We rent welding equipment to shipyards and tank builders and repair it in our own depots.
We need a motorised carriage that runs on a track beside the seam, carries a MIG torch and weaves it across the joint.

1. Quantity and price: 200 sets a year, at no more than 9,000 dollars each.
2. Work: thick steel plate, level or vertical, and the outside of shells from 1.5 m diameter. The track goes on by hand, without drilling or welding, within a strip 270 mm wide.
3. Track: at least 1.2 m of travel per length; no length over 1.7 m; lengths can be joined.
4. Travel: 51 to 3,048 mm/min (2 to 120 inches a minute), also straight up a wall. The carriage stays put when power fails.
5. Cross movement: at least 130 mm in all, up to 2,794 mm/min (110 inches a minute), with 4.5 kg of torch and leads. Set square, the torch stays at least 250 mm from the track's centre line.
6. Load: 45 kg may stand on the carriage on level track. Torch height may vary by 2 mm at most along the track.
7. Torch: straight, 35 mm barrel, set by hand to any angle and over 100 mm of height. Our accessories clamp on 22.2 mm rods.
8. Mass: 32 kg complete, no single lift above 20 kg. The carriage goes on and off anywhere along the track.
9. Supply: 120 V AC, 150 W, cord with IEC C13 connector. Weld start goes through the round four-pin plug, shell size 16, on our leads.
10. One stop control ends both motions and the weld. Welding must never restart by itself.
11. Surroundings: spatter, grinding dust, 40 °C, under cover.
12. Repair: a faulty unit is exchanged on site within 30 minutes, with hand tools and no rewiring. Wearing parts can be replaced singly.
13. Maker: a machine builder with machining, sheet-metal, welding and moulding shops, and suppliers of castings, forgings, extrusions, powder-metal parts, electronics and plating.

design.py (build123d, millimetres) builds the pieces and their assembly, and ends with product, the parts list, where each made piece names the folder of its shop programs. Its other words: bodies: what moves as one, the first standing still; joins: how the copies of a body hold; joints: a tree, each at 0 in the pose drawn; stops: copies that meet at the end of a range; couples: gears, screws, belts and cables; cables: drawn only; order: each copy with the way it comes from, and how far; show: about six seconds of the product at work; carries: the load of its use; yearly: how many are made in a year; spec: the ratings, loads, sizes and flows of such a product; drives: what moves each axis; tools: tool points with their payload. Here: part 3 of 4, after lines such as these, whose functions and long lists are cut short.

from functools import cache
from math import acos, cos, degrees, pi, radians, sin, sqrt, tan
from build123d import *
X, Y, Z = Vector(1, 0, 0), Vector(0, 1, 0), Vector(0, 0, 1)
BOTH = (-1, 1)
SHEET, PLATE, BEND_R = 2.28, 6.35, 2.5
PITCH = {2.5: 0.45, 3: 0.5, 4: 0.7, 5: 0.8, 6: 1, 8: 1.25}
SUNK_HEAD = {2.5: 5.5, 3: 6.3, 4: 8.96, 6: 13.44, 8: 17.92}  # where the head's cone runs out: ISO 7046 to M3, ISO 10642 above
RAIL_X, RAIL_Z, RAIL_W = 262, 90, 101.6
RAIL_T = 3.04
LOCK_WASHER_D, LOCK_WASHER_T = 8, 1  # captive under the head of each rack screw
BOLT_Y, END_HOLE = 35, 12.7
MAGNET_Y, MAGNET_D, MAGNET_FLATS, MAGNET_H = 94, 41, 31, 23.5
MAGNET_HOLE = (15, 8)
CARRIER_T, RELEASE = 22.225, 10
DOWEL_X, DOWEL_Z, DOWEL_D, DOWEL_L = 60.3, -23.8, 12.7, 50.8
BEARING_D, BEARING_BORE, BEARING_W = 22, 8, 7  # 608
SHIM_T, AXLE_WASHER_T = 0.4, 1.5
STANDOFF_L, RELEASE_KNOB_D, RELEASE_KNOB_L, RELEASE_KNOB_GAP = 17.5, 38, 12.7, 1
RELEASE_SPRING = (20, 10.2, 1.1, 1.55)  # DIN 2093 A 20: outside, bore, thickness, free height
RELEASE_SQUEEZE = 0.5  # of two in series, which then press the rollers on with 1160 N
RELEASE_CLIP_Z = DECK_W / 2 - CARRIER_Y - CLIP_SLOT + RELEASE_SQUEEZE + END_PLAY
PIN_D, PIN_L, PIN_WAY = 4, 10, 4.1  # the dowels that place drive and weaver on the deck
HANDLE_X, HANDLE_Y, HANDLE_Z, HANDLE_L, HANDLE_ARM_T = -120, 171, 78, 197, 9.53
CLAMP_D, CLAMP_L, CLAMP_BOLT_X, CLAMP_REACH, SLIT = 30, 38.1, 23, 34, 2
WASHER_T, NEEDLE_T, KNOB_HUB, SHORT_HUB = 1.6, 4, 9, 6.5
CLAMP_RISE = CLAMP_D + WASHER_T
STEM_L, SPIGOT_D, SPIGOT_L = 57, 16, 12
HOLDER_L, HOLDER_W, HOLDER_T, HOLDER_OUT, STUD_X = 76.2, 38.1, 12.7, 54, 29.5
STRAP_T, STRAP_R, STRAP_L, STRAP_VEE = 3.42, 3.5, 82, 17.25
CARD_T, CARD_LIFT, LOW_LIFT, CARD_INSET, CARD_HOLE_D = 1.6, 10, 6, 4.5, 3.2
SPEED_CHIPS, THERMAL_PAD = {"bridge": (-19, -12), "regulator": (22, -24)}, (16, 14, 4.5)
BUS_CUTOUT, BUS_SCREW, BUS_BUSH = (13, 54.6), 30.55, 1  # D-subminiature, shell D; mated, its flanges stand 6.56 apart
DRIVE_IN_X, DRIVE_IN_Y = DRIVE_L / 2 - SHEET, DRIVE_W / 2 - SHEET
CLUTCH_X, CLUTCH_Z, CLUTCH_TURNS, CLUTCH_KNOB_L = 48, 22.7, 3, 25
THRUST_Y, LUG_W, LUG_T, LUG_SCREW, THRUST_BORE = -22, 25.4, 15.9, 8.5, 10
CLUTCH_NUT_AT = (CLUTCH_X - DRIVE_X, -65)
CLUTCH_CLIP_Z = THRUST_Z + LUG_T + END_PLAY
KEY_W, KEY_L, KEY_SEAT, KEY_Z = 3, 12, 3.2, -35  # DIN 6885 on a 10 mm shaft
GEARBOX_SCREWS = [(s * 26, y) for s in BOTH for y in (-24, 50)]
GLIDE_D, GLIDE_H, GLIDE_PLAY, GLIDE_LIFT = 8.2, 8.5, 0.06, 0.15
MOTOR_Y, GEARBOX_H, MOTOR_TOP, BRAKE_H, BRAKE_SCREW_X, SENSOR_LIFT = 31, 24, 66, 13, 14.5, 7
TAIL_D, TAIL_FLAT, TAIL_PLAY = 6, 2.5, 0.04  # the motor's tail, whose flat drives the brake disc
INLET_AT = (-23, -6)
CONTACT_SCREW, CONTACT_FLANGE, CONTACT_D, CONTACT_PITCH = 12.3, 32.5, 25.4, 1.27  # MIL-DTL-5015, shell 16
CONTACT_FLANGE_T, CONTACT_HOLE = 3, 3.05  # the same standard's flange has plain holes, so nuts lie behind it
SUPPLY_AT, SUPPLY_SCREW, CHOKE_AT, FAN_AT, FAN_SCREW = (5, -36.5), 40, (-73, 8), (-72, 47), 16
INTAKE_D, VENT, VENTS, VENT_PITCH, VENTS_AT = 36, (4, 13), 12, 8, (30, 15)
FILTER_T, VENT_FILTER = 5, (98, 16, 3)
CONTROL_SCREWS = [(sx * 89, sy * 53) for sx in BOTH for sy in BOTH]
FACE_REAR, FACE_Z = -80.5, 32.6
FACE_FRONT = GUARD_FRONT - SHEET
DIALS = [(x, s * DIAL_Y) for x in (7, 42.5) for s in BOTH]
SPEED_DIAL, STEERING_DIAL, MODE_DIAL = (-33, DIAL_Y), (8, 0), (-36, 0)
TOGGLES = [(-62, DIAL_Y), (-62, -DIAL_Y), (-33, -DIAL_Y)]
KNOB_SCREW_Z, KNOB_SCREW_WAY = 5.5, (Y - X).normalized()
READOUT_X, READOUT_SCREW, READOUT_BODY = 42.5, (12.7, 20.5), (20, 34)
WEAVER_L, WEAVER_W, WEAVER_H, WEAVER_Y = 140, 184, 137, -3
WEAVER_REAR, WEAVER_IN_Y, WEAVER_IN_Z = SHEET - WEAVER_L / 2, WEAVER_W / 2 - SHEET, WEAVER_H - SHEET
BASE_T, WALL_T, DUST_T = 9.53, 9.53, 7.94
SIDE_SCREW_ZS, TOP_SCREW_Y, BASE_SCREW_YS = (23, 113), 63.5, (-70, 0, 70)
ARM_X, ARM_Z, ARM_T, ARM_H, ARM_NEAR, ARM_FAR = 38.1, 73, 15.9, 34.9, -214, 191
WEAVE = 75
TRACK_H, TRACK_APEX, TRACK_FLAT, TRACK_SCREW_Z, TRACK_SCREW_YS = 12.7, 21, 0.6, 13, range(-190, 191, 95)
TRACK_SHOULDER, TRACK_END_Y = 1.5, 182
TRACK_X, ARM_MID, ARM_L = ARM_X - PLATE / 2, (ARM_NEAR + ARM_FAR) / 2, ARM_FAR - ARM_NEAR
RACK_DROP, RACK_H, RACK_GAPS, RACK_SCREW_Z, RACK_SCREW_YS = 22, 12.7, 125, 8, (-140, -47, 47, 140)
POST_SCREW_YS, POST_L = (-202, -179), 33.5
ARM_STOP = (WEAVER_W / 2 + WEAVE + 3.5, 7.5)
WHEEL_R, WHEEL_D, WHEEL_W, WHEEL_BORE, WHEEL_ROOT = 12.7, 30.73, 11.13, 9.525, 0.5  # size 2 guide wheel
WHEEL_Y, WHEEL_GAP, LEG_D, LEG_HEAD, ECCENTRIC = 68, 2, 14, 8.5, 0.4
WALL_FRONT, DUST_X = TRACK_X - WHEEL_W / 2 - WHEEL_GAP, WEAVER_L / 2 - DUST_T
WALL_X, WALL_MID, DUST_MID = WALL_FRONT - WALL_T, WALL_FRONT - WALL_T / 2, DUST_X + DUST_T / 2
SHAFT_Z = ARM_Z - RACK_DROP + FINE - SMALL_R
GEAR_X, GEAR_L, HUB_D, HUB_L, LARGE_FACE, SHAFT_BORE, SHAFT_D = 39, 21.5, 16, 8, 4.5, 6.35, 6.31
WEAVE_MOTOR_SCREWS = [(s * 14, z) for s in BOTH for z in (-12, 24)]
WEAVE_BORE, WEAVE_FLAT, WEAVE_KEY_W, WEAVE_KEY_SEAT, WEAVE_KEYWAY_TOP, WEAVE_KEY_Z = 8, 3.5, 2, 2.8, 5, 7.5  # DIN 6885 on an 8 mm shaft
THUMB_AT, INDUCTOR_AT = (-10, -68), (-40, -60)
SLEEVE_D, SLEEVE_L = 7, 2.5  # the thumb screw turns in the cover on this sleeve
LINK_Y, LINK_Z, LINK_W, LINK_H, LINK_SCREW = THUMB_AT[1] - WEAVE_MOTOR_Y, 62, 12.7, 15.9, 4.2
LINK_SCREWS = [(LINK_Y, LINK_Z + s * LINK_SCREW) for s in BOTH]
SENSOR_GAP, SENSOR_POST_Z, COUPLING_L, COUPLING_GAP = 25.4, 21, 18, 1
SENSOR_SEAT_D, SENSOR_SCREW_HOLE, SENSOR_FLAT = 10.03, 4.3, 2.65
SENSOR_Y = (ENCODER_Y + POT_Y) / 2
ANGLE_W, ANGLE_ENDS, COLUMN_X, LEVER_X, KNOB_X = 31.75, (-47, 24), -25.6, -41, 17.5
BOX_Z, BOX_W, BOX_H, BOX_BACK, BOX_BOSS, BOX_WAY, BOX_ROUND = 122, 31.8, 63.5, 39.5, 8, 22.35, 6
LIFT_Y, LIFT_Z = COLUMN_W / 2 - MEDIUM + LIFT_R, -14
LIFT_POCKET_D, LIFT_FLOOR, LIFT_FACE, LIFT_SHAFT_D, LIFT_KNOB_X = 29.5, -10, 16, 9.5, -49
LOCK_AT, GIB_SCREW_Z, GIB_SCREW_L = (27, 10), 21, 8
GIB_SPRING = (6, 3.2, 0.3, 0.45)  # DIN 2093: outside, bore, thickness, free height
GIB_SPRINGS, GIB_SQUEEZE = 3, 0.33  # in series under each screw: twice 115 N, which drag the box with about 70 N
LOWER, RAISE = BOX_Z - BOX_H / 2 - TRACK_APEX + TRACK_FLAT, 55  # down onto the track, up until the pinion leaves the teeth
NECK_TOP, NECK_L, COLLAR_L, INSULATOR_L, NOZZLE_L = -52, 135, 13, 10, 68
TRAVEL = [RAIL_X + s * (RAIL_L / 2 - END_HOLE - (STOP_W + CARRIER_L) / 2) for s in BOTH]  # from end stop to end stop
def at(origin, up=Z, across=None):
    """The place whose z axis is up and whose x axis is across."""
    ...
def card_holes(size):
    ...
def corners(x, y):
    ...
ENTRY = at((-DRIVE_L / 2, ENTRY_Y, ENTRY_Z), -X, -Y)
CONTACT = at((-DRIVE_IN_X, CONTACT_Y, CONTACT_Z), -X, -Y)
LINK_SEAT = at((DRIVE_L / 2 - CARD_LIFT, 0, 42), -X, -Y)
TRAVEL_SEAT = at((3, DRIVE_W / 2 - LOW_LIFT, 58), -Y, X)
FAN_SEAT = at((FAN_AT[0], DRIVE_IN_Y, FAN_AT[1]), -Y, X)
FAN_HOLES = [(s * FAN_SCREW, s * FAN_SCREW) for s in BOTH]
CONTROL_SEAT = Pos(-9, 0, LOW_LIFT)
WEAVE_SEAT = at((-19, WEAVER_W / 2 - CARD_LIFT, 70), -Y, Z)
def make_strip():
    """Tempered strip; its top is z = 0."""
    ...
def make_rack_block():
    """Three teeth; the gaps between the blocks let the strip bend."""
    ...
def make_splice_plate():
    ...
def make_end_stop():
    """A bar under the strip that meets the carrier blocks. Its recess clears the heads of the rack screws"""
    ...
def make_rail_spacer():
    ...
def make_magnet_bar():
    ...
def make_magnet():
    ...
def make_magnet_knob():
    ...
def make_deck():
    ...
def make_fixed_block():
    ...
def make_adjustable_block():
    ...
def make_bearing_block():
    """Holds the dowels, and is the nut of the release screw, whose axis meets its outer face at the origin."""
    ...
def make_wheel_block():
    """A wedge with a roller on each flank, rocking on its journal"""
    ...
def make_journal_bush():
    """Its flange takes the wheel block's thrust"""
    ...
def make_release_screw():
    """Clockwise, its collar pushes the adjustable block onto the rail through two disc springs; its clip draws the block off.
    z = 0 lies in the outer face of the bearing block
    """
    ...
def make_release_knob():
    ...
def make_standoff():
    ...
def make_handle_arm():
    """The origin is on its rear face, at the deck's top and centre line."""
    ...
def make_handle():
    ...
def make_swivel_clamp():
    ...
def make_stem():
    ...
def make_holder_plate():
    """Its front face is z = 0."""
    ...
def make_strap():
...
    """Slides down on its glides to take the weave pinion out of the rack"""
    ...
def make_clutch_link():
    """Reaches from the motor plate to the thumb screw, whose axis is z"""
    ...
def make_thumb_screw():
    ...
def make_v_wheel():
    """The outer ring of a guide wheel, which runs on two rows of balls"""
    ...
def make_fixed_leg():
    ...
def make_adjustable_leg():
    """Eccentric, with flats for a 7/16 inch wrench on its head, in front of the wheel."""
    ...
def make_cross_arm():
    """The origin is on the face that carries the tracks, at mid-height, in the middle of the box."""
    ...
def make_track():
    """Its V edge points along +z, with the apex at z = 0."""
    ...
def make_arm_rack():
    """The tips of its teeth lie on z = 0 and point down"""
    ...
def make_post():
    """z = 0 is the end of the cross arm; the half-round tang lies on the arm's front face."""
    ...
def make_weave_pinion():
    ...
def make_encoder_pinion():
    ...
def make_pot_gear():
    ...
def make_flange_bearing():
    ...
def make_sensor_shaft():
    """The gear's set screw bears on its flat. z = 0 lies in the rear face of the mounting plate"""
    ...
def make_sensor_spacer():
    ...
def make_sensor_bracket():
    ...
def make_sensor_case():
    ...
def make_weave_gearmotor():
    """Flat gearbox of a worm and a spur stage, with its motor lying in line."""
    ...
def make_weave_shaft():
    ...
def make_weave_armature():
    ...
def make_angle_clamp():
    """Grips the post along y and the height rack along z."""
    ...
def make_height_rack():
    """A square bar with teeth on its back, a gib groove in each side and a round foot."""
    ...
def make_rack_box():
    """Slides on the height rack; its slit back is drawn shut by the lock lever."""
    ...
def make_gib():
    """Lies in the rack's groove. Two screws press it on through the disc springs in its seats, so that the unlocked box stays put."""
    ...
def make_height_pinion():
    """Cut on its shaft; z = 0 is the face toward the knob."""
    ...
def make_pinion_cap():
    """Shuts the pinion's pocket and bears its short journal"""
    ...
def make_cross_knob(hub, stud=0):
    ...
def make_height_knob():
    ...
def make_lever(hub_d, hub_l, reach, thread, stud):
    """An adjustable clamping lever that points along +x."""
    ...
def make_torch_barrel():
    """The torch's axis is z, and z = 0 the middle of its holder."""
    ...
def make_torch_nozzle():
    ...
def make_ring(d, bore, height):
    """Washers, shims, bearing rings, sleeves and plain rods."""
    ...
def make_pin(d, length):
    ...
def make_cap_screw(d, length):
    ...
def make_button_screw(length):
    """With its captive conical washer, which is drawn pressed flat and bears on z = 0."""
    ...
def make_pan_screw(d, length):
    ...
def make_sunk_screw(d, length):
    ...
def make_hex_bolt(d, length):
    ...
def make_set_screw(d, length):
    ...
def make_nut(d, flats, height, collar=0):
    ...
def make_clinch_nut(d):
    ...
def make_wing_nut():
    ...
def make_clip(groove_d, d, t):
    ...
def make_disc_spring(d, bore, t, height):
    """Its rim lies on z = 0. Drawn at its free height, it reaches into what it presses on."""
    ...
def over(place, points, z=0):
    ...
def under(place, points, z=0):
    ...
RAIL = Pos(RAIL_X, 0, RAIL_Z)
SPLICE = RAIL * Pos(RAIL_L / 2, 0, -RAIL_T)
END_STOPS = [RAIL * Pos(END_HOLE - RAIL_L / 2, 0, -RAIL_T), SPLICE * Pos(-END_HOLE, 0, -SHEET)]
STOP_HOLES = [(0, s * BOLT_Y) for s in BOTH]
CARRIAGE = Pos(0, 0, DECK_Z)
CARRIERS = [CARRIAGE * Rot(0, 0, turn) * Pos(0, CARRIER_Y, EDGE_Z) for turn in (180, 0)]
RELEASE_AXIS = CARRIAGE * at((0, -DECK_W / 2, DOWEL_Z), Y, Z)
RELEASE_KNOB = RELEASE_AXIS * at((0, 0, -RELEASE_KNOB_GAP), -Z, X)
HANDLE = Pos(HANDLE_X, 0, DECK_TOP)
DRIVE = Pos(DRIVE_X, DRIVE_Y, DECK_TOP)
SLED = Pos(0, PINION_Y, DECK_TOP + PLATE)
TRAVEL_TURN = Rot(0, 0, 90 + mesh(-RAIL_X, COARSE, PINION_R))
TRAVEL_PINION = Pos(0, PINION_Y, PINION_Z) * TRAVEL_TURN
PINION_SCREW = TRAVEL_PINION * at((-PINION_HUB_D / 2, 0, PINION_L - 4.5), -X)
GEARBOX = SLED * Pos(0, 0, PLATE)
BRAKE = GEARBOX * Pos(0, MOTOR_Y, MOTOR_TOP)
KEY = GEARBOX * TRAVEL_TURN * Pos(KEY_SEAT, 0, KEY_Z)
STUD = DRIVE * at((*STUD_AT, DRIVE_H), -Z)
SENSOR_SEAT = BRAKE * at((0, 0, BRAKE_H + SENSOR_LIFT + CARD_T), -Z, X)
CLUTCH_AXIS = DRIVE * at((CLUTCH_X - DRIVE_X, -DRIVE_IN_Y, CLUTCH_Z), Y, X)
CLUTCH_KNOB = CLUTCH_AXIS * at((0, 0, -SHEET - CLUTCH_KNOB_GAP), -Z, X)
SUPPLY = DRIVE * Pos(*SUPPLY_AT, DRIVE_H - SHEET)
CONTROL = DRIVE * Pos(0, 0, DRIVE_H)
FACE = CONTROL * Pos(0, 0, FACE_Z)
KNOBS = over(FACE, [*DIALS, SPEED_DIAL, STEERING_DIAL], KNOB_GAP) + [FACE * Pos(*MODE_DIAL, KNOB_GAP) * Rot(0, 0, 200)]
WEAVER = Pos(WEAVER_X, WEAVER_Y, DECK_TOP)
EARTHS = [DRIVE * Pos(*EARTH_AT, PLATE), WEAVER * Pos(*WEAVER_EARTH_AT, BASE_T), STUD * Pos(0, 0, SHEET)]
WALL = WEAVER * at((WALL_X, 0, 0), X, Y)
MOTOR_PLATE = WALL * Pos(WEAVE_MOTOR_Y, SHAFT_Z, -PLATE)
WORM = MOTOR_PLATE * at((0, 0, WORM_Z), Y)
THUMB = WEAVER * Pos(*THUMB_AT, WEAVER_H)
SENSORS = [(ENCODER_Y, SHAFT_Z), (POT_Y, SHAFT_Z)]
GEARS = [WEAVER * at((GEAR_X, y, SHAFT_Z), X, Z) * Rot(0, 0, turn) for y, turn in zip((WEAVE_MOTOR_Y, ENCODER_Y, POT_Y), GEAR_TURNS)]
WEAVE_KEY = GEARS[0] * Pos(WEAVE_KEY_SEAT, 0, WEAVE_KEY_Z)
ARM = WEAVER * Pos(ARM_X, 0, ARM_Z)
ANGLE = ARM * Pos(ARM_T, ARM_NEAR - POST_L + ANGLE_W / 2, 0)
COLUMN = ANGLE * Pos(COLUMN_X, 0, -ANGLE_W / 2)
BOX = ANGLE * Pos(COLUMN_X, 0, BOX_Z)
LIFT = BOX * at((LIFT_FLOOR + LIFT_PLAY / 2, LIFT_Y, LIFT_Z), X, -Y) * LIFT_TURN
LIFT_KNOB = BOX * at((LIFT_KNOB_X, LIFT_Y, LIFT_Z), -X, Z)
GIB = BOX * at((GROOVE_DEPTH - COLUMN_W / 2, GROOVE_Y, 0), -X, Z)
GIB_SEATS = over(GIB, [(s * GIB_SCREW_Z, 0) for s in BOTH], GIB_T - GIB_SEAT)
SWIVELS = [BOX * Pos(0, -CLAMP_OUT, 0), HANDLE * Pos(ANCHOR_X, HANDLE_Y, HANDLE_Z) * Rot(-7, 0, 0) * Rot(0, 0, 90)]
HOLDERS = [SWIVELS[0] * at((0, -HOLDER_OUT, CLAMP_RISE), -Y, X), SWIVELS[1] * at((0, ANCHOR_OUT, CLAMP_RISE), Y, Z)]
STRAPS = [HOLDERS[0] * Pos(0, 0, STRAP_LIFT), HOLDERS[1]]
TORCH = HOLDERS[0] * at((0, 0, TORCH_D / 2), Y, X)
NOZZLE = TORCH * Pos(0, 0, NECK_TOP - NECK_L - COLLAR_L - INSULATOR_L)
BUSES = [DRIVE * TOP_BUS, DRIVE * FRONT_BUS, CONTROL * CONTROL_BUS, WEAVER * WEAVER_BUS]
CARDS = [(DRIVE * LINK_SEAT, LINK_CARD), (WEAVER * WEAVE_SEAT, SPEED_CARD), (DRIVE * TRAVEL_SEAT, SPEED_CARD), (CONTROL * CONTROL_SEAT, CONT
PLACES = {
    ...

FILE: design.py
    "Contact screw": over(DRIVE * CONTACT, corners(CONTACT_SCREW, CONTACT_SCREW), SHEET),
    "Contact nut": under(DRIVE * CONTACT, corners(CONTACT_SCREW, CONTACT_SCREW), -CONTACT_FLANGE_T),
    "Choke": [DRIVE * Pos(*CHOKE_AT, PLATE), WEAVER * at((*INDUCTOR_AT, WEAVER_IN_Z), -Z)],
    "Bus socket": BUSES[:2],
    "Bus plug": BUSES[2:],
    "Bus screw": [p * Pos(0, s * BUS_SCREW, SHEET) for p in BUSES for s in BOTH],
    "Card standoff": [p for seat, size in CARDS[:2] for p in over(seat, card_holes(size), -CARD_LIFT)],
    "Short standoff": [p for seat, size in CARDS[2:] for p in over(seat, card_holes(size), -LOW_LIFT)],
    "Thermal pad": over(DRIVE * TRAVEL_SEAT, SPEED_CHIPS.values(), SHEET - LOW_LIFT),
    "Card screw": [p for seat, size in CARDS for p in over(seat, card_holes(size), CARD_T)],
    "Fan screw": under(DRIVE * FAN_SEAT, FAN_HOLES, -SHEET),
    "Fan nut": over(DRIVE * FAN_SEAT, FAN_HOLES, 10),
    "Control screw": over(CONTROL, CONTROL_SCREWS, SHEET),
    "Dial potentiometer": over(FACE, [*DIALS, SPEED_DIAL], -SHEET),
    "Dial nut": over(FACE, [*DIALS, SPEED_DIAL, STEERING_DIAL, MODE_DIAL]),
    "Dial knob": KNOBS[:4],
    "Knob screw": [p * at(KNOB_SCREW_WAY * 6 + Z * KNOB_SCREW_Z, KNOB_SCREW_WAY) for p in KNOBS],
    "Toggle switch": over(FACE, TOGGLES, -SHEET),
    "Toggle boot": over(FACE, TOGGLES),
    "Readout screw": over(FACE * Pos(READOUT_X, 0), corners(*READOUT_SCREW), 3),
    "Foot screw": under(WEAVER, FOOT_SCREWS),
    "Base screw": [WEAVER * at((-WEAVER_L / 2, y, BASE_T / 2), -X) for y in BASE_SCREW_YS],
    "Cover screw": over(WEAVER, [INDUCTOR_AT, (WALL_MID, -TOP_SCREW_Y), (WALL_MID, TOP_SCREW_Y)], WEAVER_H),
    "Side screw": [WEAVER * at((x, s * WEAVER_W / 2, z), Y * s) for s in BOTH for x, z in SIDE_SCREWS],
    "Motor screw": over(MOTOR_PLATE, WEAVE_MOTOR_SCREWS + LINK_SCREWS, PLATE),
    "Fixed leg": over(WALL, WHEELS[:2], WALL_T),
    "Adjustable leg": over(WALL, WHEELS[2:], WALL_T),
    "V wheel": over(WALL, WHEELS, TRACK_X - WALL_X),
    "Wheel race": over(WALL, WHEELS, WALL_T + WHEEL_GAP),
    "Wheel spacer": over(WALL, WHEELS, WALL_T),
    "Wheel bolt": over(WALL, WHEEL_BOLTS, WALL_T + WHEEL_GAP + WHEEL_W + LEG_HEAD),
    "Gear screw": [p * at((-seat - 4, 0, HUB_L / 2), -X) for p, seat in zip(GEARS, (WEAVE_FLAT, SENSOR_FLAT, SENSOR_FLAT))],
    "Flange bearing": over(WALL, SENSORS),
    "Sensor shaft": [p * Pos(0, 0, WALL_X - GEAR_X) for p in GEARS[1:]],
    "Coupling": over(WALL, SENSORS, -COUPLING_GAP - COUPLING_L),
    "Sensor nut": over(WALL, SENSORS, -SENSOR_GAP),
    "Sensor spacer": under(WALL, SENSOR_POSTS),
    "Sensor screw": under(WALL, SENSOR_POSTS, -SENSOR_GAP - SHEET),
    "Track": [ARM * Pos(-PLATE / 2, ARM_MID, 0) * Rot(turn, 0, 0) * Pos(0, 0, TRACK_APEX) for turn in (180, 0)],
    "Track screw": [ARM * at((-PLATE, ARM_MID + y, s * TRACK_SCREW_Z), -X) for s in BOTH for y in TRACK_SCREW_YS],
    "Track end screw": [ARM * at((-PLATE, ARM_MID + s * TRACK_END_Y, -TRACK_SCREW_Z), -X) for s in BOTH],
    "Arm rack screw": [ARM * at((ARM_T, y, RACK_SCREW_Z - RACK_DROP), X) for y in RACK_SCREW_YS],
    "Post screw": [ARM * at((-TRACK_SHOULDER, y, 0), -X) for y in POST_SCREW_YS],
    "Gib spring": [p * at((0, 0, (k + k % 2) * GIB_SPRING[3]), Z * (-1) ** k) for p in GIB_SEATS for k in range(GIB_SPRINGS)],
    "Gib screw": [p * Pos(0, 0, GIB_SPRINGS * GIB_SPRING[3] - GIB_SQUEEZE + GIB_SCREW_L) for p in GIB_SEATS],
    "Stem": [BOX * at((0, -BOX_W / 2 - BOX_BOSS, 0), -Y)] + [p * at((0, 0, -HOLDER_T), -Z) for p in HOLDERS],
    "Stem screw": [p * at((0, -SPIGOT_D / 2 - 10, -HOLDER_T / 2), -Y) for p in HOLDERS],
    "Swivel clamp": [p * Pos(0, 0, z) for p in SWIVELS for z in (0, CLAMP_RISE)],
    "Clamp washer": [p * Pos(CLAMP_BOLT_X, 0, CLAMP_D / 2) for p in SWIVELS],
    "Knob bearing": [p * Pos(CLAMP_BOLT_X, 0, CLAMP_RISE + CLAMP_D / 2) for p in SWIVELS],
    "Clamp bolt": [p * at((CLAMP_BOLT_X, 0, -CLAMP_D / 2), -Z) for p in SWIVELS],
    "Cross knob": [p * Pos(CLAMP_BOLT_X, 0, CLAMP_RISE + CLAMP_D / 2 + NEEDLE_T) for p in SWIVELS],
    "Holder plate": HOLDERS,
    "Holder stud": [p * at((s * STUD_X, 0, -HOLDER_T), -Z) for p in HOLDERS for s in BOTH],
    "Strap": STRAPS,
    "Wing nut": [p * Pos(s * STUD_X, 0, STRAP_T) * Rot(0, 0, 90) for p in STRAPS for s in BOTH],
}
PLACES["Splice washer"][2:] = over(SPLICE, corners(END_HOLE, BOLT_Y)[2:]) + over(END_STOPS[0], STOP_HOLES, RAIL_T)
PLACES["Splice bolt"] = [p * Pos(0, 0, WASHER_T) for p in PLACES["Splice washer"]]
PLACES["Glide screw"] = [p * Pos(0, 0, GLIDE_H) for p in PLACES["Glide"]]
PLACES["Standoff screw"] = [p * Pos(0, 0, STANDOFF_L) for p in PLACES["Standoff"]]
SENSOR_CASES = over(WALL, SENSORS, -SENSOR_GAP - SHEET)

if __name__ == "__main__":
    assembly = Compound(children=[
        RAIL * make_strip(),  # Strip-1
        *[p * make_rack_block() for p in PLACES["Rack block"]],  # Rack block
        *[p * make_button_screw(8) for p in PLACES["Rack screw"]],  # Rack screw
        SPLICE * make_splice_plate(),  # Splice plate-1
        *[p * make_ring(12, 6.4, WASHER_T) for p in PLACES["Splice washer"]],  # Splice washer
        *[p * make_hex_bolt(6, 25) for p in PLACES["Splice bolt"]],  # Splice bolt
        *[p * make_nut(6, 10, 5.2, 1.8) for p in PLACES["Splice nut"]],  # Splice nut
        *[p * make_end_stop() for p in PLACES["End stop"]],  # End stop
        *[p * make_magnet_bar() for p in PLACES["Magnet bar"]],  # Magnet bar
        *[p * make_rail_spacer() for p in PLACES["Rail spacer"]],  # Rail spacer
        *[p * make_hex_bolt(6, 45) for p in PLACES["Rail bolt"]],  # Rail bolt
        *[p * make_magnet() for p in PLACES["Magnet"]],  # Magnet
        *[p * make_magnet_knob() for p in PLACES["Magnet knob"]],  # Magnet knob
        *[p * make_cap_screw(3, 16) for p in PLACES["Magnet screw"]],  # Magnet screw
        CARRIAGE * make_deck(),  # Deck-1
        *[p * make_sunk_screw(8, 16) for p in PLACES["Deck screw"]],  # Deck screw
        CARRIERS[0] * make_adjustable_block(),  # Adjustable block-1
        CARRIERS[1] * make_fixed_block(),  # Fixed block-1
        Pos(RELEASE_AXIS.position) * make_bearing_block(),  # Bearing block-1
        *[p * make_pin(DOWEL_D, DOWEL_L) for p in PLACES["Dowel"]],  # Dowel
        RELEASE_AXIS * make_release_screw(),  # Release screw-1
        *[p * make_disc_spring(*RELEASE_SPRING[:3], RELEASE_SPRING[3] - RELEASE_SQUEEZE / 2) for p in PLACES["Release spring"]],  # Release spring
        RELEASE_AXIS * Pos(0, 0, RELEASE_CLIP_Z) * Rot(0, 0, 90) * make_clip(8, 16, 1),  # Release clip-1
        RELEASE_KNOB * make_release_knob(),  # Release knob-1
        RELEASE_KNOB * at((SHAFT_D / 2 + 12, 0, 6), X) * make_set_screw(4, 12),  # Release knob screw-1
        *[p * make_wheel_block() for p in PLACES["Wheel block"]],  # Wheel block
        *[p * make_journal_bush() for p in PLACES["Journal bush"]],  # Journal bush
        *[p * make_clip(9, 18.5, 1.1) for p in PLACES["Journal clip"]],  # Journal clip
        *[p * make_ring(12, 8.1, SHIM_T) for p in PLACES["Roller shim"]],  # Roller shim
        *[p * make_ring(12.5, BEARING_BORE, BEARING_W) for p in PLACES["Roller race"]],  # Roller race
        *[p * make_ring(BEARING_D, 12.54, BEARING_W) for p in PLACES["Roller"]],  # Roller
        *[p * make_ring(12, 8.1, AXLE_WASHER_T) for p in PLACES["Axle washer"]],  # Axle washer
        *[p * make_hex_bolt(8, 16) for p in PLACES["Roller bolt"]],  # Roller bolt
        *[p * make_standoff() for p in PLACES["Standoff"]],  # Standoff
        *[p * make_cap_screw(8, 25) for p in PLACES["Standoff screw"]],  # Standoff screw
        HANDLE * make_handle_arm(),  # Handle arm-1
        HANDLE * at((HANDLE_ARM_T, HANDLE_Y, HANDLE_Z), X) * make_handle(),  # Handle-1
        HANDLE * at((0, HANDLE_Y, HANDLE_Z), -X) * make_sunk_screw(8, 25),  # Handle screw-1
        *[p * make_cap_screw(5, 20) for p in PLACES["Handle bolt"]],  # Handle bolt
        *[p * make_cap_screw(5, 12) for p in PLACES["Module bolt"]],  # Module bolt
        *[p * make_pin(PIN_D, PIN_L) for p in PLACES["Module dowel"]],  # Module dowel
        DRIVE * make_drive_base(),  # Drive base-1
        DRIVE * make_hood(),  # Hood-1
        DRIVE * make_drive_near_panel(),  # Drive near panel-1
        DRIVE * make_drive_far_panel(),  # Drive far panel-1

        DRIVE * Pos(SINK_SEAT) * make_heat_sink(),  # Heat sink-1
        *[p * make_bracket() for p in PLACES["Bracket"]],  # Bracket
        *[p * make_sunk_screw(2.5, 6) for p in PLACES["Bracket screw"]],  # Bracket screw
        *[p * make_pan_screw(4, 8) for p in PLACES["Panel screw"]],  # Panel screw
        *[p * make_pan_screw(4, 10) for p in PLACES["Sink screw"]],  # Sink screw
        *[p * make_sunk_screw(3, 8) for p in PLACES["Hood screw"]],  # Hood screw
        SLED * make_sled(),  # Sled-1
        *[p * make_glide() for p in PLACES["Glide"]],  # Glide
        *[p * make_cap_screw(4, 14) for p in PLACES["Glide screw"]],  # Glide screw
        *[p * make_sunk_screw(4, 12) for p in PLACES["Sled screw"]],  # Sled screw
        SLED * Pos(CLUTCH_X, THRUST_Y, PLATE) * make_thrust_block(),  # Thrust block-1
        DRIVE * Pos(*CLUTCH_NUT_AT, PLATE) * make_clutch_nut(),  # Clutch nut-1
        *[p * make_sunk_screw(4, 12) for p in PLACES["Lug screw"]],  # Lug screw
        CLUTCH_AXIS * Pos(0, 0, CLUTCH_CLIP_Z) * make_clip(8, 16, 1),  # Clutch clip-1
        CLUTCH_AXIS * make_clutch_screw(),  # Clutch screw-1
        CLUTCH_KNOB * make_clutch_knob(),  # Clutch knob-1
        CLUTCH_KNOB * at((SHAFT_D / 2 + 6, 0, 6), X) * make_set_screw(4, 6),  # Clutch knob screw-1
        GEARBOX * make_travel_gearmotor(),  # Travel gearmotor-1
        GEARBOX * TRAVEL_TURN * make_travel_shaft(),  # Travel shaft-1
        GEARBOX * Pos(0, MOTOR_Y, 0) * make_travel_armature(),  # Travel armature-1
        TRAVEL_PINION * make_travel_pinion(),  # Travel pinion-1
        KEY * make_key(KEY_W),  # Pinion key-1
        PINION_SCREW * make_set_screw(4, 5),  # Pinion screw-1
        BRAKE * make_brake(),  # Brake-1
        BRAKE * Pos(0, 0, 2) * make_brake_disc(),  # Brake disc-1
        BRAKE * Pos(0, 0, BRAKE_H + 1) * make_ring(14, TAIL_D + TAIL_PLAY, 3),  # Encoder ring-1
        *[p * make_ring(5.5, 3.2, SENSOR_LIFT) for p in PLACES["Card spacer"]],  # Card spacer
        SENSOR_SEAT * make_sensor_card(),  # Sensor card-1
        *[p * make_pan_screw(3, 25) for p in PLACES["Brake screw"]],  # Brake screw
        SUPPLY * make_supply(),  # Supply-1
        *[p * make_sunk_screw(3, 8) for p in PLACES["Supply screw"]],  # Supply screw
        *[p * make_choke() for p in PLACES["Choke"]],  # Choke
        DRIVE * at((*CHOKE_AT, 0), -Z) * make_sunk_screw(4, 12),  # Choke screw-1
        *[p * make_ring(9, 4.3, 0.8) for p in PLACES["Earth lug"]],  # Earth lug
        *[p * make_pan_screw(4, 6) for p in PLACES["Earth screw"]],  # Earth screw
        STUD * make_ring(4, 0, 10),  # Earth stud-1
        EARTHS[2] * Pos(0, 0, 0.8) * make_nut(4, 7, 3.2),  # Earth nut-1
        DRIVE * FAN_SEAT * make_fan(),  # Fan-1
        *[p * make_sunk_screw(3, 16) for p in PLACES["Fan screw"]],  # Fan screw
        *[p * make_nut(3, 5.5, 2.4) for p in PLACES["Fan nut"]],  # Fan nut
        DRIVE * ENTRY * make_power_entry(),  # Power entry-1
        *[p * make_sunk_screw(3, 8) for p in PLACES["Entry screw"]],  # Entry screw
        *[p * make_clinch_nut(3) for p in PLACES["Entry nut"]],  # Entry nut
        DRIVE * ENTRY * Pos(*INLET_AT) * make_mains_cord(),  # Mains cord-1
        DRIVE * CONTACT * make_contact_socket(),  # Contact socket-1
        DRIVE * CONTACT * make_contact_plug(),  # Contact plug-1
        *[p * make_pan_screw(2.5, 8) for p in PLACES["Contact screw"]],  # Contact screw
        *[p * make_nut(2.5, 5, 2) for p in PLACES["Contact nut"]],  # Contact nut
        *[p * make_bus_connector(False) for p in PLACES["Bus socket"]],  # Bus socket
        *[p * make_bus_connector(True) for p in PLACES["Bus plug"]],  # Bus plug
        *[p * make_sunk_screw(2.5, 6) for p in PLACES["Bus screw"]],  # Bus screw
        DRIVE * LINK_SEAT * make_interconnect_card(),  # Interconnect card-1
        DRIVE * TRAVEL_SEAT * make_travel_card(),  # Travel card-1
        CONTROL * CONTROL_SEAT * make_control_card(),  # Control card-1
        WEAVER * WEAVE_SEAT * make_weave_card(),  # Weave card-1
        *[p * make_ring(4.2, 3, CARD_LIFT) for p in PLACES["Card standoff"]],  # Card standoff
        *[p * make_ring(4.2, 3, LOW_LIFT) for p in PLACES["Short standoff"]],  # Short standoff
        *[p * make_thermal_pad() for p in PLACES["Thermal pad"]],  # Thermal pad
        DRIVE * FAN_SEAT * Pos(0, 0, -SHEET - INTAKE_DEPTH) * make_ring(INTAKE_D, 0, FILTER_T),  # Fan filter-1
        DRIVE * at((VENTS_AT[0], DRIVE_IN_Y, VENTS_AT[1]), -Y, X) * make_vent_filter(),  # Vent filter-1
        *[p * make_pan_screw(3, 6) for p in PLACES["Card screw"]],  # Card screw
        CONTROL * make_control_chassis(),  # Control chassis-1
        CONTROL * Pos(FACE_REAR, 0, 0) * make_control_rear_plate(),  # Control rear plate-1
        CONTROL * Pos(FACE_FRONT, 0, 0) * make_control_front_plate(),  # Control front plate-1
        FACE * make_control_face(),  # Control face-1
        *[p * make_pan_screw(4, 8) for p in PLACES["Control screw"]],  # Control screw
        *[p * make_clinch_nut(4) for p in PLACES["Control nut"]],  # Control nut
        *[p * make_dial(17, 9) for p in PLACES["Dial potentiometer"]],  # Dial potentiometer
        FACE * Pos(*STEERING_DIAL, -SHEET) * make_dial(22, 19),  # Steering potentiometer-1
        FACE * Pos(*MODE_DIAL, -SHEET) * make_dial(19, 10),  # Mode switch-1
        *[p * make_nut(7, 10, 2) for p in PLACES["Dial nut"]],  # Dial nut
        *[p * make_dial_knob() for p in PLACES["Dial knob"]],  # Dial knob
        KNOBS[4] * make_speed_knob(),  # Speed knob-1
        KNOBS[4] * Pos(0, 0, 14) * make_ring(17, 0, 1),  # Speed knob cap-1
        KNOBS[5] * make_steering_knob(),  # Steering knob-1
        KNOBS[6] * make_pointer_knob(),  # Mode knob-1
        *[p * make_set_screw(3, 3) for p in PLACES["Knob screw"]],  # Knob screw
        *[p * make_toggle() for p in PLACES["Toggle switch"]],  # Toggle switch
        *[p * make_boot() for p in PLACES["Toggle boot"]],  # Toggle boot
        FACE * Pos(READOUT_X, 0) * make_readout(),  # Readout-1
        FACE * Pos(READOUT_X, 0) * make_lens(),  # Readout lens-1
        *[p * make_pan_screw(2.5, 8) for p in PLACES["Readout screw"]],  # Readout screw
        *[p * make_nut(2.5, 5, 2) for p in PLACES["Readout nut"]],  # Readout nut
        WEAVER * make_weaver_base(),  # Weaver base-1
        WEAVER * make_mounting_plate(),  # Mounting plate-1
        WEAVER * Pos(DUST_X, 0, 0) * make_dust_plate(),  # Dust plate-1
        WEAVER * make_weaver_cover(),  # Weaver cover-1
        WEAVER * make_weaver_near_panel(),  # Weaver near panel-1
        WEAVER * make_weaver_far_panel(),  # Weaver far panel-1
        *[p * make_cap_screw(4, 20) for p in PLACES["Foot screw"]],  # Foot screw
        *[p * make_sunk_screw(3, 8) for p in PLACES["Base screw"]],  # Base screw
        *[p * make_pan_screw(4, 8) for p in PLACES["Cover screw"]],  # Cover screw
        *[p * make_pan_screw(4, 8) for p in PLACES["Side screw"]],  # Side screw
        MOTOR_PLATE * make_motor_plate(),  # Motor plate-1
        MOTOR_PLATE * make_weave_gearmotor(),  # Weave gearmotor-1
        GEARS[0] * Pos(0, 0, WALL_X - PLATE - GEAR_X) * make_weave_shaft(),  # Weave shaft-1
        WORM * make_weave_armature(),  # Weave armature-1
        *[p * make_sunk_screw(3, 12) for p in PLACES["Motor screw"]],  # Motor screw
        WEAVER * Pos(*THUMB_AT, SHAFT_Z + LINK_Z) * make_clutch_link(),  # Clutch link-1
        THUMB * make_thumb_screw(),  # Thumb screw-1
        THUMB * Pos(0, 0, -SLEEVE_L) * make_ring(SLEEVE_D, 5.1, SLEEVE_L),  # Thumb sleeve-1
        THUMB * at((0, 0, -SLEEVE_L), -Z) * make_ring(10, 5.3, 1),  # Thumb washer-1
        THUMB * at((0, 0, -SLEEVE_L - 1), -Z) * make_nut(5, 8, 4.7, 1.5),  # Thumb nut-1
        *[p * make_fixed_leg() for p in PLACES["Fixed leg"]],  # Fixed leg
        *[p * make_adjustable_leg() for p in PLACES["Adjustable leg"]],  # Adjustable leg
        *[p * make_v_wheel() for p in PLACES["V wheel"]],  # V wheel
        *[p * make_ring(LEG_D + 1, WHEEL_BORE, WHEEL_W) for p in PLACES["Wheel race"]],  # Wheel race
        *[p * make_ring(LEG_D, 9.6, WHEEL_GAP) for p in PLACES["Wheel spacer"]],  # Wheel spacer
        *[p * make_hex_bolt(5, 30) for p in PLACES["Wheel bolt"]],  # Wheel bolt
        GEARS[0] * make_weave_pinion(),  # Weave pinion-1
        WEAVE_KEY * make_key(WEAVE_KEY_W),  # Weave key-1
        GEARS[1] * make_encoder_pinion(),  # Encoder pinion-1
        GEARS[2] * make_pot_gear(),  # Pot gear-1
        *[p * make_set_screw(4, 4) for p in PLACES["Gear screw"]],  # Gear screw
        *[p * make_flange_bearing() for p in PLACES["Flange bearing"]],  # Flange bearing
        *[p * make_sensor_shaft() for p in PLACES["Sensor shaft"]],  # Sensor shaft
        *[p * make_ring(16, SHAFT_D, COUPLING_L) for p in PLACES["Coupling"]],  # Coupling
        WALL * Pos(SENSOR_Y, SHAFT_Z, -SENSOR_GAP) * make_sensor_bracket(),  # Sensor bracket-1
        *[p * make_sensor_spacer() for p in PLACES["Sensor spacer"]],  # Sensor spacer
        *[p * make_cap_screw(4, 35) for p in PLACES["Sensor screw"]],  # Sensor screw
        SENSOR_CASES[0] * make_sensor_case(),  # Encoder-1
        SENSOR_CASES[0] * Pos(0, 0, -10) * make_pin(SHAFT_D, 28),  # Encoder spindle-1
        SENSOR_CASES[1] * make_sensor_case(),  # Feedback pot-1
        SENSOR_CASES[1] * Pos(0, 0, -10) * make_pin(SHAFT_D, 28),  # Feedback spindle-1
        *[p * make_nut(10, 13, 2) for p in PLACES["Sensor nut"]],  # Sensor nut
        ARM * make_cross_arm(),  # Cross arm-1
        *[p * make_track() for p in PLACES["Track"]],  # Track
        *[p * make_sunk_screw(3, 12) for p in PLACES["Track screw"]],  # Track screw
        *[p * make_cap_screw(3, 6) for p in PLACES["Track end screw"]],  # Track end screw
        ARM * Pos(ARM_T - PLATE, 0, -RACK_DROP) * make_arm_rack(),  # Arm rack-1
        *[p * make_sunk_screw(3, 12) for p in PLACES["Arm rack screw"]],  # Arm rack screw
        ARM * at((ARM_T, *ARM_STOP), X) * make_cap_screw(4, 8),  # Arm stop-1
        ARM * at((ARM_T, ARM_NEAR, 0), Y, X) * make_post(),  # Post-1
        *[p * make_cap_screw(6, 25) for p in PLACES["Post screw"]],  # Post screw
        ANGLE * make_angle_clamp(),  # Angle clamp-1
        ANGLE * at((KNOB_X, 0, -ANGLE_W / 2), -Z, X) * Rot(0, 0, 10) * make_cross_knob(KNOB_HUB, 25),  # Post knob-1
        ANGLE * at((LEVER_X, -ANGLE_W / 2, 0), -Y, -Z) * Rot(0, 0, -12) * make_lever(17, 29, 65, 6, 30),  # Swivel lever-1
        ANGLE * at((COLUMN_X, -16.1, 0), -Y) * make_set_screw(4, 8),  # Retaining screw-1
        COLUMN * make_height_rack(),  # Height rack-1
        BOX * make_rack_box(),  # Rack box-1
        GIB * make_gib(),  # Gib-1
        *[p * make_disc_spring(*GIB_SPRING) for p in PLACES["Gib spring"]],  # Gib spring
        *[p * make_cap_screw(5, GIB_SCREW_L) for p in PLACES["Gib screw"]],  # Gib screw
        LIFT * make_height_pinion(),  # Height pinion-1
        BOX * at((BOX_W / 2, LIFT_Y, LIFT_Z), -X) * make_pinion_cap(),  # Pinion cap-1
        LIFT_KNOB * make_height_knob(),  # Height knob-1
        LIFT_KNOB * at((12.72, 0, 8), X) * make_set_screw(4, 8),  # Height knob screw-1
        BOX * at((-BOX_W / 2, *LOCK_AT), -X, Y) * Rot(0, 0, 8) * make_lever(13, 22, 45, 5, 30),  # Lock lever-1
        *[p * make_stem() for p in PLACES["Stem"]],  # Stem
        *[p * make_set_screw(4, 10) for p in PLACES["Stem screw"]],  # Stem screw
        *[p * make_swivel_clamp() for p in PLACES["Swivel clamp"]],  # Swivel clamp
        *[p * make_ring(22, 8.4, WASHER_T) for p in PLACES["Clamp washer"]],  # Clamp washer
        *[p * make_hex_bolt(8, 80) for p in PLACES["Clamp bolt"]],  # Clamp bolt
        *[p * make_ring(21, 8.1, NEEDLE_T) for p in PLACES["Knob bearing"]],  # Knob bearing
        *[p * make_cross_knob(SHORT_HUB) for p in PLACES["Cross knob"]],  # Cross knob
        *[p * make_holder_plate() for p in PLACES["Holder plate"]],  # Holder plate
        *[p * make_sunk_screw(6, 70) for p in PLACES["Holder stud"]],  # Holder stud
        *[p * make_strap() for p in PLACES["Strap"]],  # Strap
        *[p * make_wing_nut() for p in PLACES["Wing nut"]],  # Wing nut
        TORCH * Rot(0, 0, -35) * make_torch_barrel(),  # Torch barrel-1
        TORCH * Pos(0, 0, NECK_TOP - NECK_L) * make_ring(19, 6, NECK_L),  # Torch neck-1
        NOZZLE * Pos(0, 0, INSULATOR_L) * make_ring(26, 6, COLLAR_L),  # Torch collar-1
        NOZZLE * make_ring(26, 6, INSULATOR_L),  # Torch insulator-1
        NOZZLE * make_torch_nozzle(),  # Torch nozzle-1
    ])


# ---------------------------------------------------------------- pieces

BLACK, ANODISED, PLASTIC, BRIGHT, ZINC = "#303030 paint", "#303030 anodised", "#282828 plastic", "aluminium", "zinc steel"
AL, AL_SHEET, AL_PROFILE = "aluminium 6061-T6", "aluminium 5052-H32", "aluminium 6063-T6"
FREE_STEEL, ALLOY_STEEL, STAINLESS = "free-cutting steel 11SMnPb30", "alloy steel 42CrMo4", "stainless steel 303"


def made(material, finish, *names):
    return {name: {"folder": name.lower().replace(" ", "_"), "material": material, "finish": finish} for name in names}


def bought(what, *names, **more):
    return {name: {"bought": what, **more} for name in names}


def thread(d, z0, z1, points=((0, 0),), male=False, pitch=None):
    return [{"male": male, "d": d, "pitch": pitch or PITCH[d], "from": [x, y, z0], "to": [x, y, z1]} for x, y in points]


def knob_thread(radius):
    ends = [[round(v, 4) for v in KNOB_SCREW_WAY * r + Z * KNOB_SCREW_Z] for r in (radius, 3)]
    return [{"male": False, "d": 3, "pitch": PITCH[3], "from": ends[0], "to": ends[1]}]


def pan(d, length, *names):
    return bought(f"ISO1580 M{d}x{length} slotted pan head screw", *names, finish=ZINC, material="steel", threads=thread(d, 0, -length, male=True))


def flat_head(d, length, *names, finish=ZINC):
    threads = thread(d, (d - SUNK_HEAD[d]) / 2, -length, male=True)
    return bought(f"ISO7046 M{d}x{length} countersunk screw", *names, finish=finish, material="steel", threads=threads)


TRAVEL_MOTOR = "DC motor 24 V 30 W with spur gearbox 150:1"
WEAVE_MOTOR = "DC motor 24 V 24 W with self-locking worm gearbox 80:1"
GUIDE_WHEEL = "V guide wheel size 2, 30.73x9.525x11.13, hardened, on a sealed double-row ball bearing"
MOTOR_BRAKE = "spring-applied brake 24 V 4 W 0.24 N m"
ENCODER = "incremental encoder 5 V 256 lines, bushing mount"
FEEDBACK = "precision potentiometer 10k 340 degrees, bushing mount"
READOUT = "LED panel meter 5 V 0.1 W with bezel"
SPEED_KNOB = "control knob 19 mm with yellow cap"
MIG_TORCH = "straight MIG machine torch, 35 mm barrel"
BUSHING = thread(7, 0, 5, male=True, pitch=0.75)
SENSOR_BUSHING = thread(10, 0, 7, male=True, pitch=0.75)
BUS_THREADS = thread(2.5, 0, -5, [(0, s * BUS_SCREW) for s in BOTH])

PIECES = {
    **made("stainless spring steel 301", "stainless steel", "Strip"),
    **made("stainless steel 304", "stainless steel", "Splice plate"),
    **made("sintered steel", ZINC, "Rack block"),
    **made("aluminium A356", BRIGHT, "Magnet bar"),
    **made(FREE_STEEL, ZINC, "Rail spacer", "Wheel block", "Fixed leg", "Adjustable leg", "Post", "Height rack", "Height pinion"),
    **made(STAINLESS, "stainless steel", "Release screw", "Clutch screw", "Sensor shaft", "Stem"),
    **made(ALLOY_STEEL, "blackened steel", "Travel pinion", "Weave pinion", "Encoder pinion"),
    **made(ALLOY_STEEL, ZINC, "Track", "Arm rack"),
    **made("structural steel S355", ZINC, "Strap"),
    **made("brass C360", "brass", "Clutch nut", "Thrust block", "Clutch link", "Pot gear"),
    **made("brass C260", "brass", "Gib"),
    **made("phosphor bronze", "bronze", "Journal bush", "Glide", "Flange bearing", "Pinion cap"),
    **made(AL, ANODISED, "Deck", "Fixed block", "Adjustable block", "Bearing block", "Standoff", "Handle arm", "Drive base", "Weaver base"),
    **made(AL, ANODISED, "Dust plate", "Cross arm", "Angle clamp", "Rack box", "End stop"),
    **made(AL, BRIGHT, "Release knob", "Clutch knob", "Handle", "Swivel clamp", "Holder plate"),
    **made(AL, BRIGHT, "Sled", "Mounting plate", "Motor plate", "Sensor spacer"),
    **made(AL_SHEET, BLACK, "Hood", "Drive near panel", "Drive far panel", "Weaver cover", "Weaver near panel", "Weaver far panel"),
    **made(AL_SHEET, BLACK, "Control chassis", "Control rear plate", "Control front plate"),
    **made(AL_SHEET, "#dcb41e paint", "Control face"),
    **made(AL_SHEET, BRIGHT, "Sensor bracket"),
    **made(AL_PROFILE, ANODISED, "Heat sink"),
    **made(AL_PROFILE, BRIGHT, "Bracket"),
    **made("FR4", "green plastic", "Interconnect card", "Travel card", "Weave card", "Control card", "Sensor card"),
    **bought("button head screw M4x8 with captive conical lock washer 8x1", "Rack screw", finish="blackened steel", material="steel",
             threads=thread(4, 0, LOCK_WASHER_T - 8, male=True)),
    **bought("ISO7089 M6", "Splice washer"),
    **bought("NYLON M5", "Thumb washer"),
    **bought("ISO4017 M5x30", "Wheel bolt"),
    **bought("ISO4017 M6x25", "Splice bolt"),
    **bought("ISO4017 M6x45", "Rail bolt"),
    **bought("ISO4017 M8x16", "Roller bolt"),
    **bought("ISO4017 M8x80", "Clamp bolt"),
    **bought("CLINCH M3", "Entry nut"),
    **bought("CLINCH M4", "Control nut"),
    **bought("STUD M4x10", "Earth stud"),
    **bought("ISO4032 M2.5", "Readout nut", "Contact nut"),
    **bought("ISO4032 M3", "Fan nut"),
    **bought("ISO4032 M4", "Earth nut"),
    **bought("ISO7040 M6", "Splice nut"),
    **bought("ISO7040 M5", "Thumb nut"),
    **bought("DIN315 M6", "Wing nut"),
    **bought("ISO10642 M6x70", "Holder stud", finish=ZINC),  # threaded up to the head
    **bought("ISO4762 M3x6", "Track end screw", finish=ZINC),
    **bought("ISO4762 M3x16", "Magnet screw"),
    **bought("ISO4762 M4x8", "Arm stop"),
    **bought("ISO4762 M4x14", "Glide screw"),
    **bought("ISO4762 M4x20", "Foot screw"),
    **bought("ISO4762 M4x35", "Sensor screw"),
    **bought("ISO4762 M5x8", "Gib screw", finish=ZINC),
    **bought("ISO4762 M5x12", "Module bolt"),
    **bought("ISO4762 M5x20", "Handle bolt"),
    **bought("ISO4762 M6x25", "Post screw"),
    **bought("ISO4762 M8x25", "Standoff screw"),
    **bought("ISO10642 M4x12", "Sled screw", "Lug screw", "Choke screw"),
    **bought("ISO10642 M8x16", "Deck screw"),
    **bought("ISO10642 M8x25", "Handle screw"),
    **bought("ISO4026 M3x3", "Knob screw"),
    **bought("ISO4026 M4x4", "Gear screw"),
    **bought("ISO4026 M4x5", "Pinion screw"),
    **bought("ISO4026 M4x6", "Clutch knob screw"),
    **bought("ISO4026 M4x8", "Retaining screw", "Height knob screw"),
    **bought("ISO4026 M4x10", "Stem screw"),
    **bought("ISO4026 M4x12", "Release knob screw"),
    **bought("dowel pin 1/2 x 2 inch, hardened", "Dowel", material="steel", finish="steel"),
    **bought("ISO2338 4x10", "Module dowel"),
    **bought("DIN6799 8", "Release clip", "Clutch clip"),
    **bought("DIN6799 9", "Journal clip"),
    **bought("STANDOFF M3x6", "Short standoff"),
    **bought("STANDOFF M3x10", "Card standoff"),
    **bought("deep groove ball bearing 608-2RS, sealed on both sides, 22x8x7", "Roller", "Roller race", material="steel", finish="steel"),
    **bought(GUIDE_WHEEL, "V wheel", "Wheel race", material="steel", finish="steel"),
    **bought("needle thrust bearing AXK 0821 with both washers, 8x21x4", "Knob bearing", material="steel", finish="steel"),
    **bought("disc spring DIN2093 A20, 20x10.2x1.1", "Release spring", material="spring steel", finish="blackened steel"),
    **bought("disc spring DIN2093 6x3.2x0.3", "Gib spring", material="spring steel", finish="blackened steel", flexible=True),
    **bought("shim washer 8x12x0.4", "Roller shim", material="steel", finish="steel"),
    **bought("shim washer 8x12x1.5", "Axle washer", material="steel", finish="steel"),
    **bought("spacer washer 9.6x14x2", "Wheel spacer", material="steel", finish="steel"),
    **bought("friction washer 8.4x22x1.6", "Clamp washer", material="phenolic laminate", finish="grey plastic"),
    **bought("parallel key DIN6885 B 3x3x12", "Pinion key", material="steel", finish="steel"),
    **bought("parallel key DIN6885 B 2x2x12", "Weave key", material="steel", finish="steel"),
    **bought("self-adhesive thermal pad 16x14x4.5", "Thermal pad", material="silicone", finish="grey plastic"),
    **bought("self-adhesive filter foam, 36 mm disc, 5 mm thick", "Fan filter", finish=PLASTIC, grams=1),
    **bought("self-adhesive filter foam 98x16x3", "Vent filter", finish=PLASTIC, grams=1),
    **pan(2.5, 8, "Contact screw", "Readout screw"),
    **pan(3, 6, "Card screw"),
    **pan(3, 25, "Brake screw"),
    **pan(4, 6, "Earth screw"),
    **pan(4, 8, "Panel screw", "Control screw", "Cover screw", "Side screw"),
    **pan(4, 10, "Sink screw"),
    **flat_head(2.5, 6, "Bracket screw", "Bus screw"),
    **flat_head(3, 8, "Entry screw", "Base screw"),
    **flat_head(3, 8, "Hood screw", "Supply screw", finish="blackened steel"),
    **flat_head(3, 12, "Motor screw", "Track screw", "Arm rack screw"),
    **flat_head(3, 16, "Fan screw"),
    **bought("switchable magnet 41 mm, holds 57 kg", "Magnet", finish="steel", material="steel", grams=215,
             threads=thread(3, MAGNET_H, MAGNET_H - 8, [(s * MAGNET_HOLE[0], s * MAGNET_HOLE[1]) for s in BOTH])),
    **bought("star knob 38 mm, push-on, bore 8 with flat", "Magnet knob", finish=PLASTIC, grams=12),
    **bought("cross knob 52 mm M8", "Cross knob", finish=PLASTIC, grams=30, threads=thread(8, 0, SHORT_HUB + 13)),
    **bought("cross knob 52 mm with stud M6x25", "Post knob", finish=PLASTIC, grams=34, threads=thread(6, 0, -25, male=True)),
    **bought("five-arm knob 62 mm, bore 9.5", "Height knob", finish=PLASTIC, grams=45,
             threads=[{"male": False, "d": 4, "pitch": PITCH[4], "from": [12.5, 0, 8], "to": [LIFT_SHAFT_D / 2, 0, 8]}]),
    **bought("knurled knob 16 mm with stud M5x44", "Thumb screw", finish="blackened steel", material="steel", threads=thread(5, 0, -44, male=True)),
    **bought("adjustable clamping lever M6x30", "Swivel lever", finish=PLASTIC, grams=60, threads=thread(6, 0, -30, male=True)),
    **bought("adjustable clamping lever M5x30", "Lock lever", finish=PLASTIC, grams=30, threads=thread(5, 0, -30, male=True)),
    **bought(TRAVEL_MOTOR, "Travel gearmotor", finish="steel", grams=720,
             threads=thread(4, 0, 8, GEARBOX_SCREWS) + thread(3, MOTOR_TOP, MOTOR_TOP - 3.95, [(s * BRAKE_SCREW_X, MOTOR_Y) for s in BOTH])),
    **bought(TRAVEL_MOTOR, "Travel shaft", finish="steel", grams=160),
    **bought(TRAVEL_MOTOR, "Travel armature", finish="copper", grams=130),
    **bought(WEAVE_MOTOR, "Weave gearmotor", finish="steel", grams=310, threads=thread(3, 0, -7, WEAVE_MOTOR_SCREWS)),
    **bought(WEAVE_MOTOR, "Weave shaft", finish="steel", grams=60),
    **bought(WEAVE_MOTOR, "Weave armature", finish="copper", grams=110),
    **bought(MOTOR_BRAKE, "Brake", finish="blackened steel", grams=85),
    **bought(MOTOR_BRAKE, "Brake disc", finish="steel", grams=8),
    **bought("encoder ring magnet 14x6x3, 8 poles", "Encoder ring", finish=PLASTIC, grams=2),
    **bought("spacer sleeve 7x5.1x2.5", "Thumb sleeve", finish="brass", material="brass"),
    **bought("spacer sleeve 5.5x3.2x7", "Card spacer", finish="brass", material="brass"),
    **bought("enclosed power supply 120 V AC to +-15 V DC 150 W", "Supply", finish=BRIGHT, grams=330,
             threads=thread(3, 0, -7, [(s * SUPPLY_SCREW, 0) for s in BOTH])),
    **bought("potted choke 1 mH 3 A", "Choke", finish=PLASTIC, grams=60, threads=thread(4, 0, 8)),
    **bought("toothed earth ring terminal M4", "Earth lug", finish="brass", material="brass"),
    **bought("fan 40x40x10 24 V 1 W", "Fan", finish=PLASTIC, grams=15),
    **bought("power entry module IEC C14 120 V with switch, filter and two 5 A fuses", "Power entry", finish=PLASTIC, grams=170),
    **bought("mains cord set NEMA 5-15 plug to IEC C13, 120 V 10 A", "Mains cord", finish=PLASTIC, grams=80),
    **bought("round 4-pin flange socket MS3102, shell 16", "Contact socket", finish="#4a4f45 paint", grams=30,
             threads=thread(CONTACT_D, 4, 16, male=True, pitch=CONTACT_PITCH)),
    **bought("round 4-pin elbow plug MS3108, shell 16, with cable clamp", "Contact plug", finish=PLASTIC, grams=75, threads=thread(CONTACT_D, 7, 16, pitch=CONTACT_PITCH)),
    **bought("D-sub 50-way socket connector with M2.5 bushes", "Bus socket", finish="steel", grams=22, threads=BUS_THREADS),
    **bought("D-sub 50-way plug connector with floating M2.5 bushes", "Bus plug", finish="steel", grams=20, threads=BUS_THREADS),
    **bought("panel potentiometer 10k", "Dial potentiometer", finish="steel", grams=9, threads=BUSHING),
    **bought("three-turn potentiometer 10k", "Steering potentiometer", finish="blue plastic", grams=18, threads=BUSHING),
    **bought("rotary switch, 4 positions", "Mode switch", finish=PLASTIC, grams=12, threads=BUSHING),
    **bought("toggle switch 30 V 3 A", "Toggle switch", finish="steel", grams=6, threads=thread(7, 0, 7, male=True, pitch=0.75)),
    **bought("toggle boot with moulded-in nut M7x0.75", "Toggle boot", finish=PLASTIC, grams=3, threads=thread(7, 0, 5.5, pitch=0.75)),
    **bought("panel nut M7x0.75", "Dial nut", finish=ZINC, material="steel", threads=thread(7, 0, 2, pitch=0.75)),
    **bought("panel nut M10x0.75", "Sensor nut", finish=ZINC, material="steel", threads=thread(10, 0, 2, pitch=0.75)),
    **bought("skirted control knob 18 mm", "Dial knob", finish=PLASTIC, grams=4, threads=knob_thread(7.5)),
    **bought(SPEED_KNOB, "Speed knob", finish=PLASTIC, grams=4, threads=knob_thread(9.5)),
    **bought(SPEED_KNOB, "Speed knob cap", finish="#f0c828 plastic", grams=0.3),
    **bought("control knob 32 mm", "Steering knob", finish=PLASTIC, grams=12, threads=knob_thread(16)),
    **bought("pointer knob 19 mm", "Mode knob", finish=PLASTIC, grams=4, threads=knob_thread(8.8)),
    **bought(READOUT, "Readout", finish=PLASTIC, material="ABS", grams=14),
    **bought(READOUT, "Readout lens", finish="#35090c plastic", grams=1),
    **bought("flexible clamp coupling 16x18, bore 1/4 inch", "Coupling", finish=BRIGHT, grams=8),
    **bought(ENCODER, "Encoder", finish=PLASTIC, grams=14, threads=SENSOR_BUSHING),
    **bought(ENCODER, "Encoder spindle", finish="steel", grams=7),
    **bought(FEEDBACK, "Feedback pot", finish="blue plastic", grams=14, threads=SENSOR_BUSHING),
    **bought(FEEDBACK, "Feedback spindle", finish="steel", grams=7),
    **bought(MIG_TORCH, "Torch barrel", finish=PLASTIC, grams=380),
    **bought(MIG_TORCH, "Torch neck", finish=BRIGHT, grams=270),
    **bought(MIG_TORCH, "Torch collar", finish=BRIGHT, grams=50),
    **bought(MIG_TORCH, "Torch insulator", finish=PLASTIC, grams=10),
    **bought(MIG_TORCH, "Torch nozzle", finish="#a39a92 paint", grams=170),
}


# ---------------------------------------------------------------- bodies and joints


def every(*names):
    """All copies of these pieces."""
    return [f"{name}-{k + 1}" for name in names for k in range(len(PLACES.get(name, [0])))]


def some(name, first, last=None):
    return [f"{name}-{k}" for k in range(first, (last or first) + 1)]


def xyz(vector):
    return [round(v, 4) for v in vector]


def joint(name, kind, parent, child, place, axis=None, span=None, **more):
    entry = {"name": name, "type": kind, "on": parent, "moves": child, "at": xyz(place.position), "axis": xyz(axis or place.z_axis.direction)}
    return entry | ({"range": list(span)} if span else {}) | more


def spinner(name, parent, place, span=None):
    return joint(name, "hinge", parent, name, place, span=span)


def couple(follows, drive, ratio, *between, **more):
    return {"follows": follows, "drive": drive, "between": list(between)} | ({"ratio": ratio} if ratio else {}) | more


def stop(name, value, *between):
    return {"joint": name, "at": value, "between": list(between)}


TORCH_PARTS = every("Torch barrel", "Torch neck", "Torch collar", "Torch insulator", "Torch nozzle")
BODIES = {
    "rail": every("Strip", "Rack block", "Rack screw", "Splice plate", "Splice washer", "Splice bolt", "Splice nut", "End stop",
                  "Magnet bar", "Rail spacer", "Rail bolt", "Magnet", "Magnet knob", "Magnet screw"),
    "adjustable block": every("Adjustable block") + some("Journal bush", 1, 2),
    "release knob": every("Release screw", "Release spring", "Release clip", "Release knob", "Release knob screw"),
    **{f"wheel block {k}": [f"{name}-{k}" for name in ("Wheel block", "Journal clip")]
       + [c for name in ("Roller shim", "Roller race", "Axle washer", "Roller bolt") for c in some(name, 2 * k - 1, 2 * k)] for k in range(1, 5)},
    **{f"roller {k}": some("Roller", k) for k in range(1, 9)},
    "sled": every("Sled", "Sled screw", "Thrust block", "Travel gearmotor", "Brake", "Card spacer", "Sensor card", "Brake screw"),
    "clutch knob": every("Clutch screw", "Clutch clip", "Clutch knob", "Clutch knob screw"),
    "travel pinion": every("Travel shaft", "Travel pinion", "Pinion key", "Pinion screw"),
    "travel rotor": every("Travel armature", "Brake disc", "Encoder ring"),
    "motor plate": every("Motor plate", "Weave gearmotor", "Motor screw", "Clutch link"),
    "thumb screw": every("Thumb screw", "Thumb sleeve", "Thumb washer", "Thumb nut"),
    "weave pinion": ["Weave shaft-1", "Weave pinion-1", "Weave key-1", "Gear screw-1"],
    "weave rotor": every("Weave armature"),
    "encoder pinion": ["Encoder pinion-1", "Gear screw-2", "Sensor shaft-1", "Coupling-1", "Encoder spindle-1"],
    "pot gear": ["Pot gear-1", "Gear screw-3", "Sensor shaft-2", "Coupling-2", "Feedback spindle-1"],
    **{f"v wheel {k}": some("V wheel", k) for k in range(1, 5)},
    "cross arm": every("Cross arm", "Track", "Track screw", "Track end screw", "Arm rack", "Arm rack screw", "Arm stop", "Post", "Post screw"),
    "angle clamp": every("Angle clamp", "Post knob", "Swivel lever", "Retaining screw"),
    "height rack": every("Height rack"),
    "rack box": every("Rack box", "Gib", "Gib spring", "Gib screw", "Pinion cap", "Lock lever") + ["Stem-1"],
    "height knob": every("Height pinion", "Height knob", "Height knob screw"),
    "lower clamp": ["Swivel clamp-1", "Clamp bolt-1", "Clamp washer-1", "Knob bearing-1", "Cross knob-1"],
    "upper clamp": ["Swivel clamp-2"],
    "holder": ["Holder plate-1", "Stem-2", "Stem screw-1", "Strap-1", *some("Holder stud", 1, 2), *some("Wing nut", 1, 2)],
    "torch": TORCH_PARTS,
    "handle clamp": ["Swivel clamp-3", "Clamp bolt-2", "Clamp washer-2", "Knob bearing-2", "Cross knob-2"],
    "anchor clamp": ["Swivel clamp-4"],
    "anchor": ["Holder plate-2", "Stem-3", "Stem screw-2", "Strap-2", *some("Holder stud", 3, 4), *some("Wing nut", 3, 4)],
}
BODIES["carriage"] = [c for c in every(*PIECES) if not any(c in body for body in BODIES.values())]

JOINTS = [
    joint("travel", "slide", "rail", "carriage", Pos(0, 0, RAIL_Z), X, TRAVEL),

    joint("weave", "slide", "carriage", "cross arm", ARM, Y, (-WEAVE, WEAVE)),
    joint("post tilt", "hinge", "cross arm", "angle clamp", ANGLE, Y, (-129, 144), holds_by=["Angle clamp-1", "Post-1"]),
    joint("rack swivel", "hinge", "angle clamp", "height rack", COLUMN, Z, (-152, 160), holds_by=["Angle clamp-1", "Height rack-1"]),
    joint("height", "slide", "height rack", "rack box", BOX, Z, (-LOWER, RAISE), comes_out=True, after={"torch.slide": 15}, holds_by=["Rack box-1", "Height rack-1"]),
    joint("clamp tilt", "hinge", "rack box", "lower clamp", SWIVELS[0], Y, holds_by=["Swivel clamp-1", "Stem-1"]),
    joint("clamp swivel", "hinge", "lower clamp", "upper clamp", PLACES["Clamp washer"][0], Z, (-30, 147), holds_by=["Clamp washer-1", "Swivel clamp-2"]),
    joint("holder", "turn-slide", "upper clamp", "holder", PLACES["Swivel clamp"][1], -Y, (-22, 20), comes_out=True, holds_by=["Swivel clamp-2", "Stem-2"]),
    # The torch slides in its strap from the work up to where its barrel leaves the holder
    joint("torch", "turn-slide", "holder", "torch", TORCH, Z, (-64.9, 71), comes_out=True, holds_by=["Strap-1", "Torch barrel-1"]),
    joint("handle clamp", "turn-slide", "carriage", "handle clamp", SWIVELS[1], X, range={"slide": [-15, 140], "turn": [-174, 72]}, comes_out=True,
          after={"anchor.turn": 90}, holds_by=["Swivel clamp-3", "Handle-1"]),
    joint("anchor swivel", "hinge", "handle clamp", "anchor clamp", PLACES["Clamp washer"][1], span=(-267, 40), after={"anchor.turn": 90},
          holds_by=["Clamp washer-2", "Swivel clamp-4"]),
    joint("anchor", "turn-slide", "anchor clamp", "anchor", PLACES["Swivel clamp"][3], -X, (0, 20), comes_out=True, holds_by=["Swivel clamp-4", "Stem-3"]),
    joint("release", "slide", "carriage", "adjustable block", RELEASE_AXIS, -Y, (0, RELEASE)),
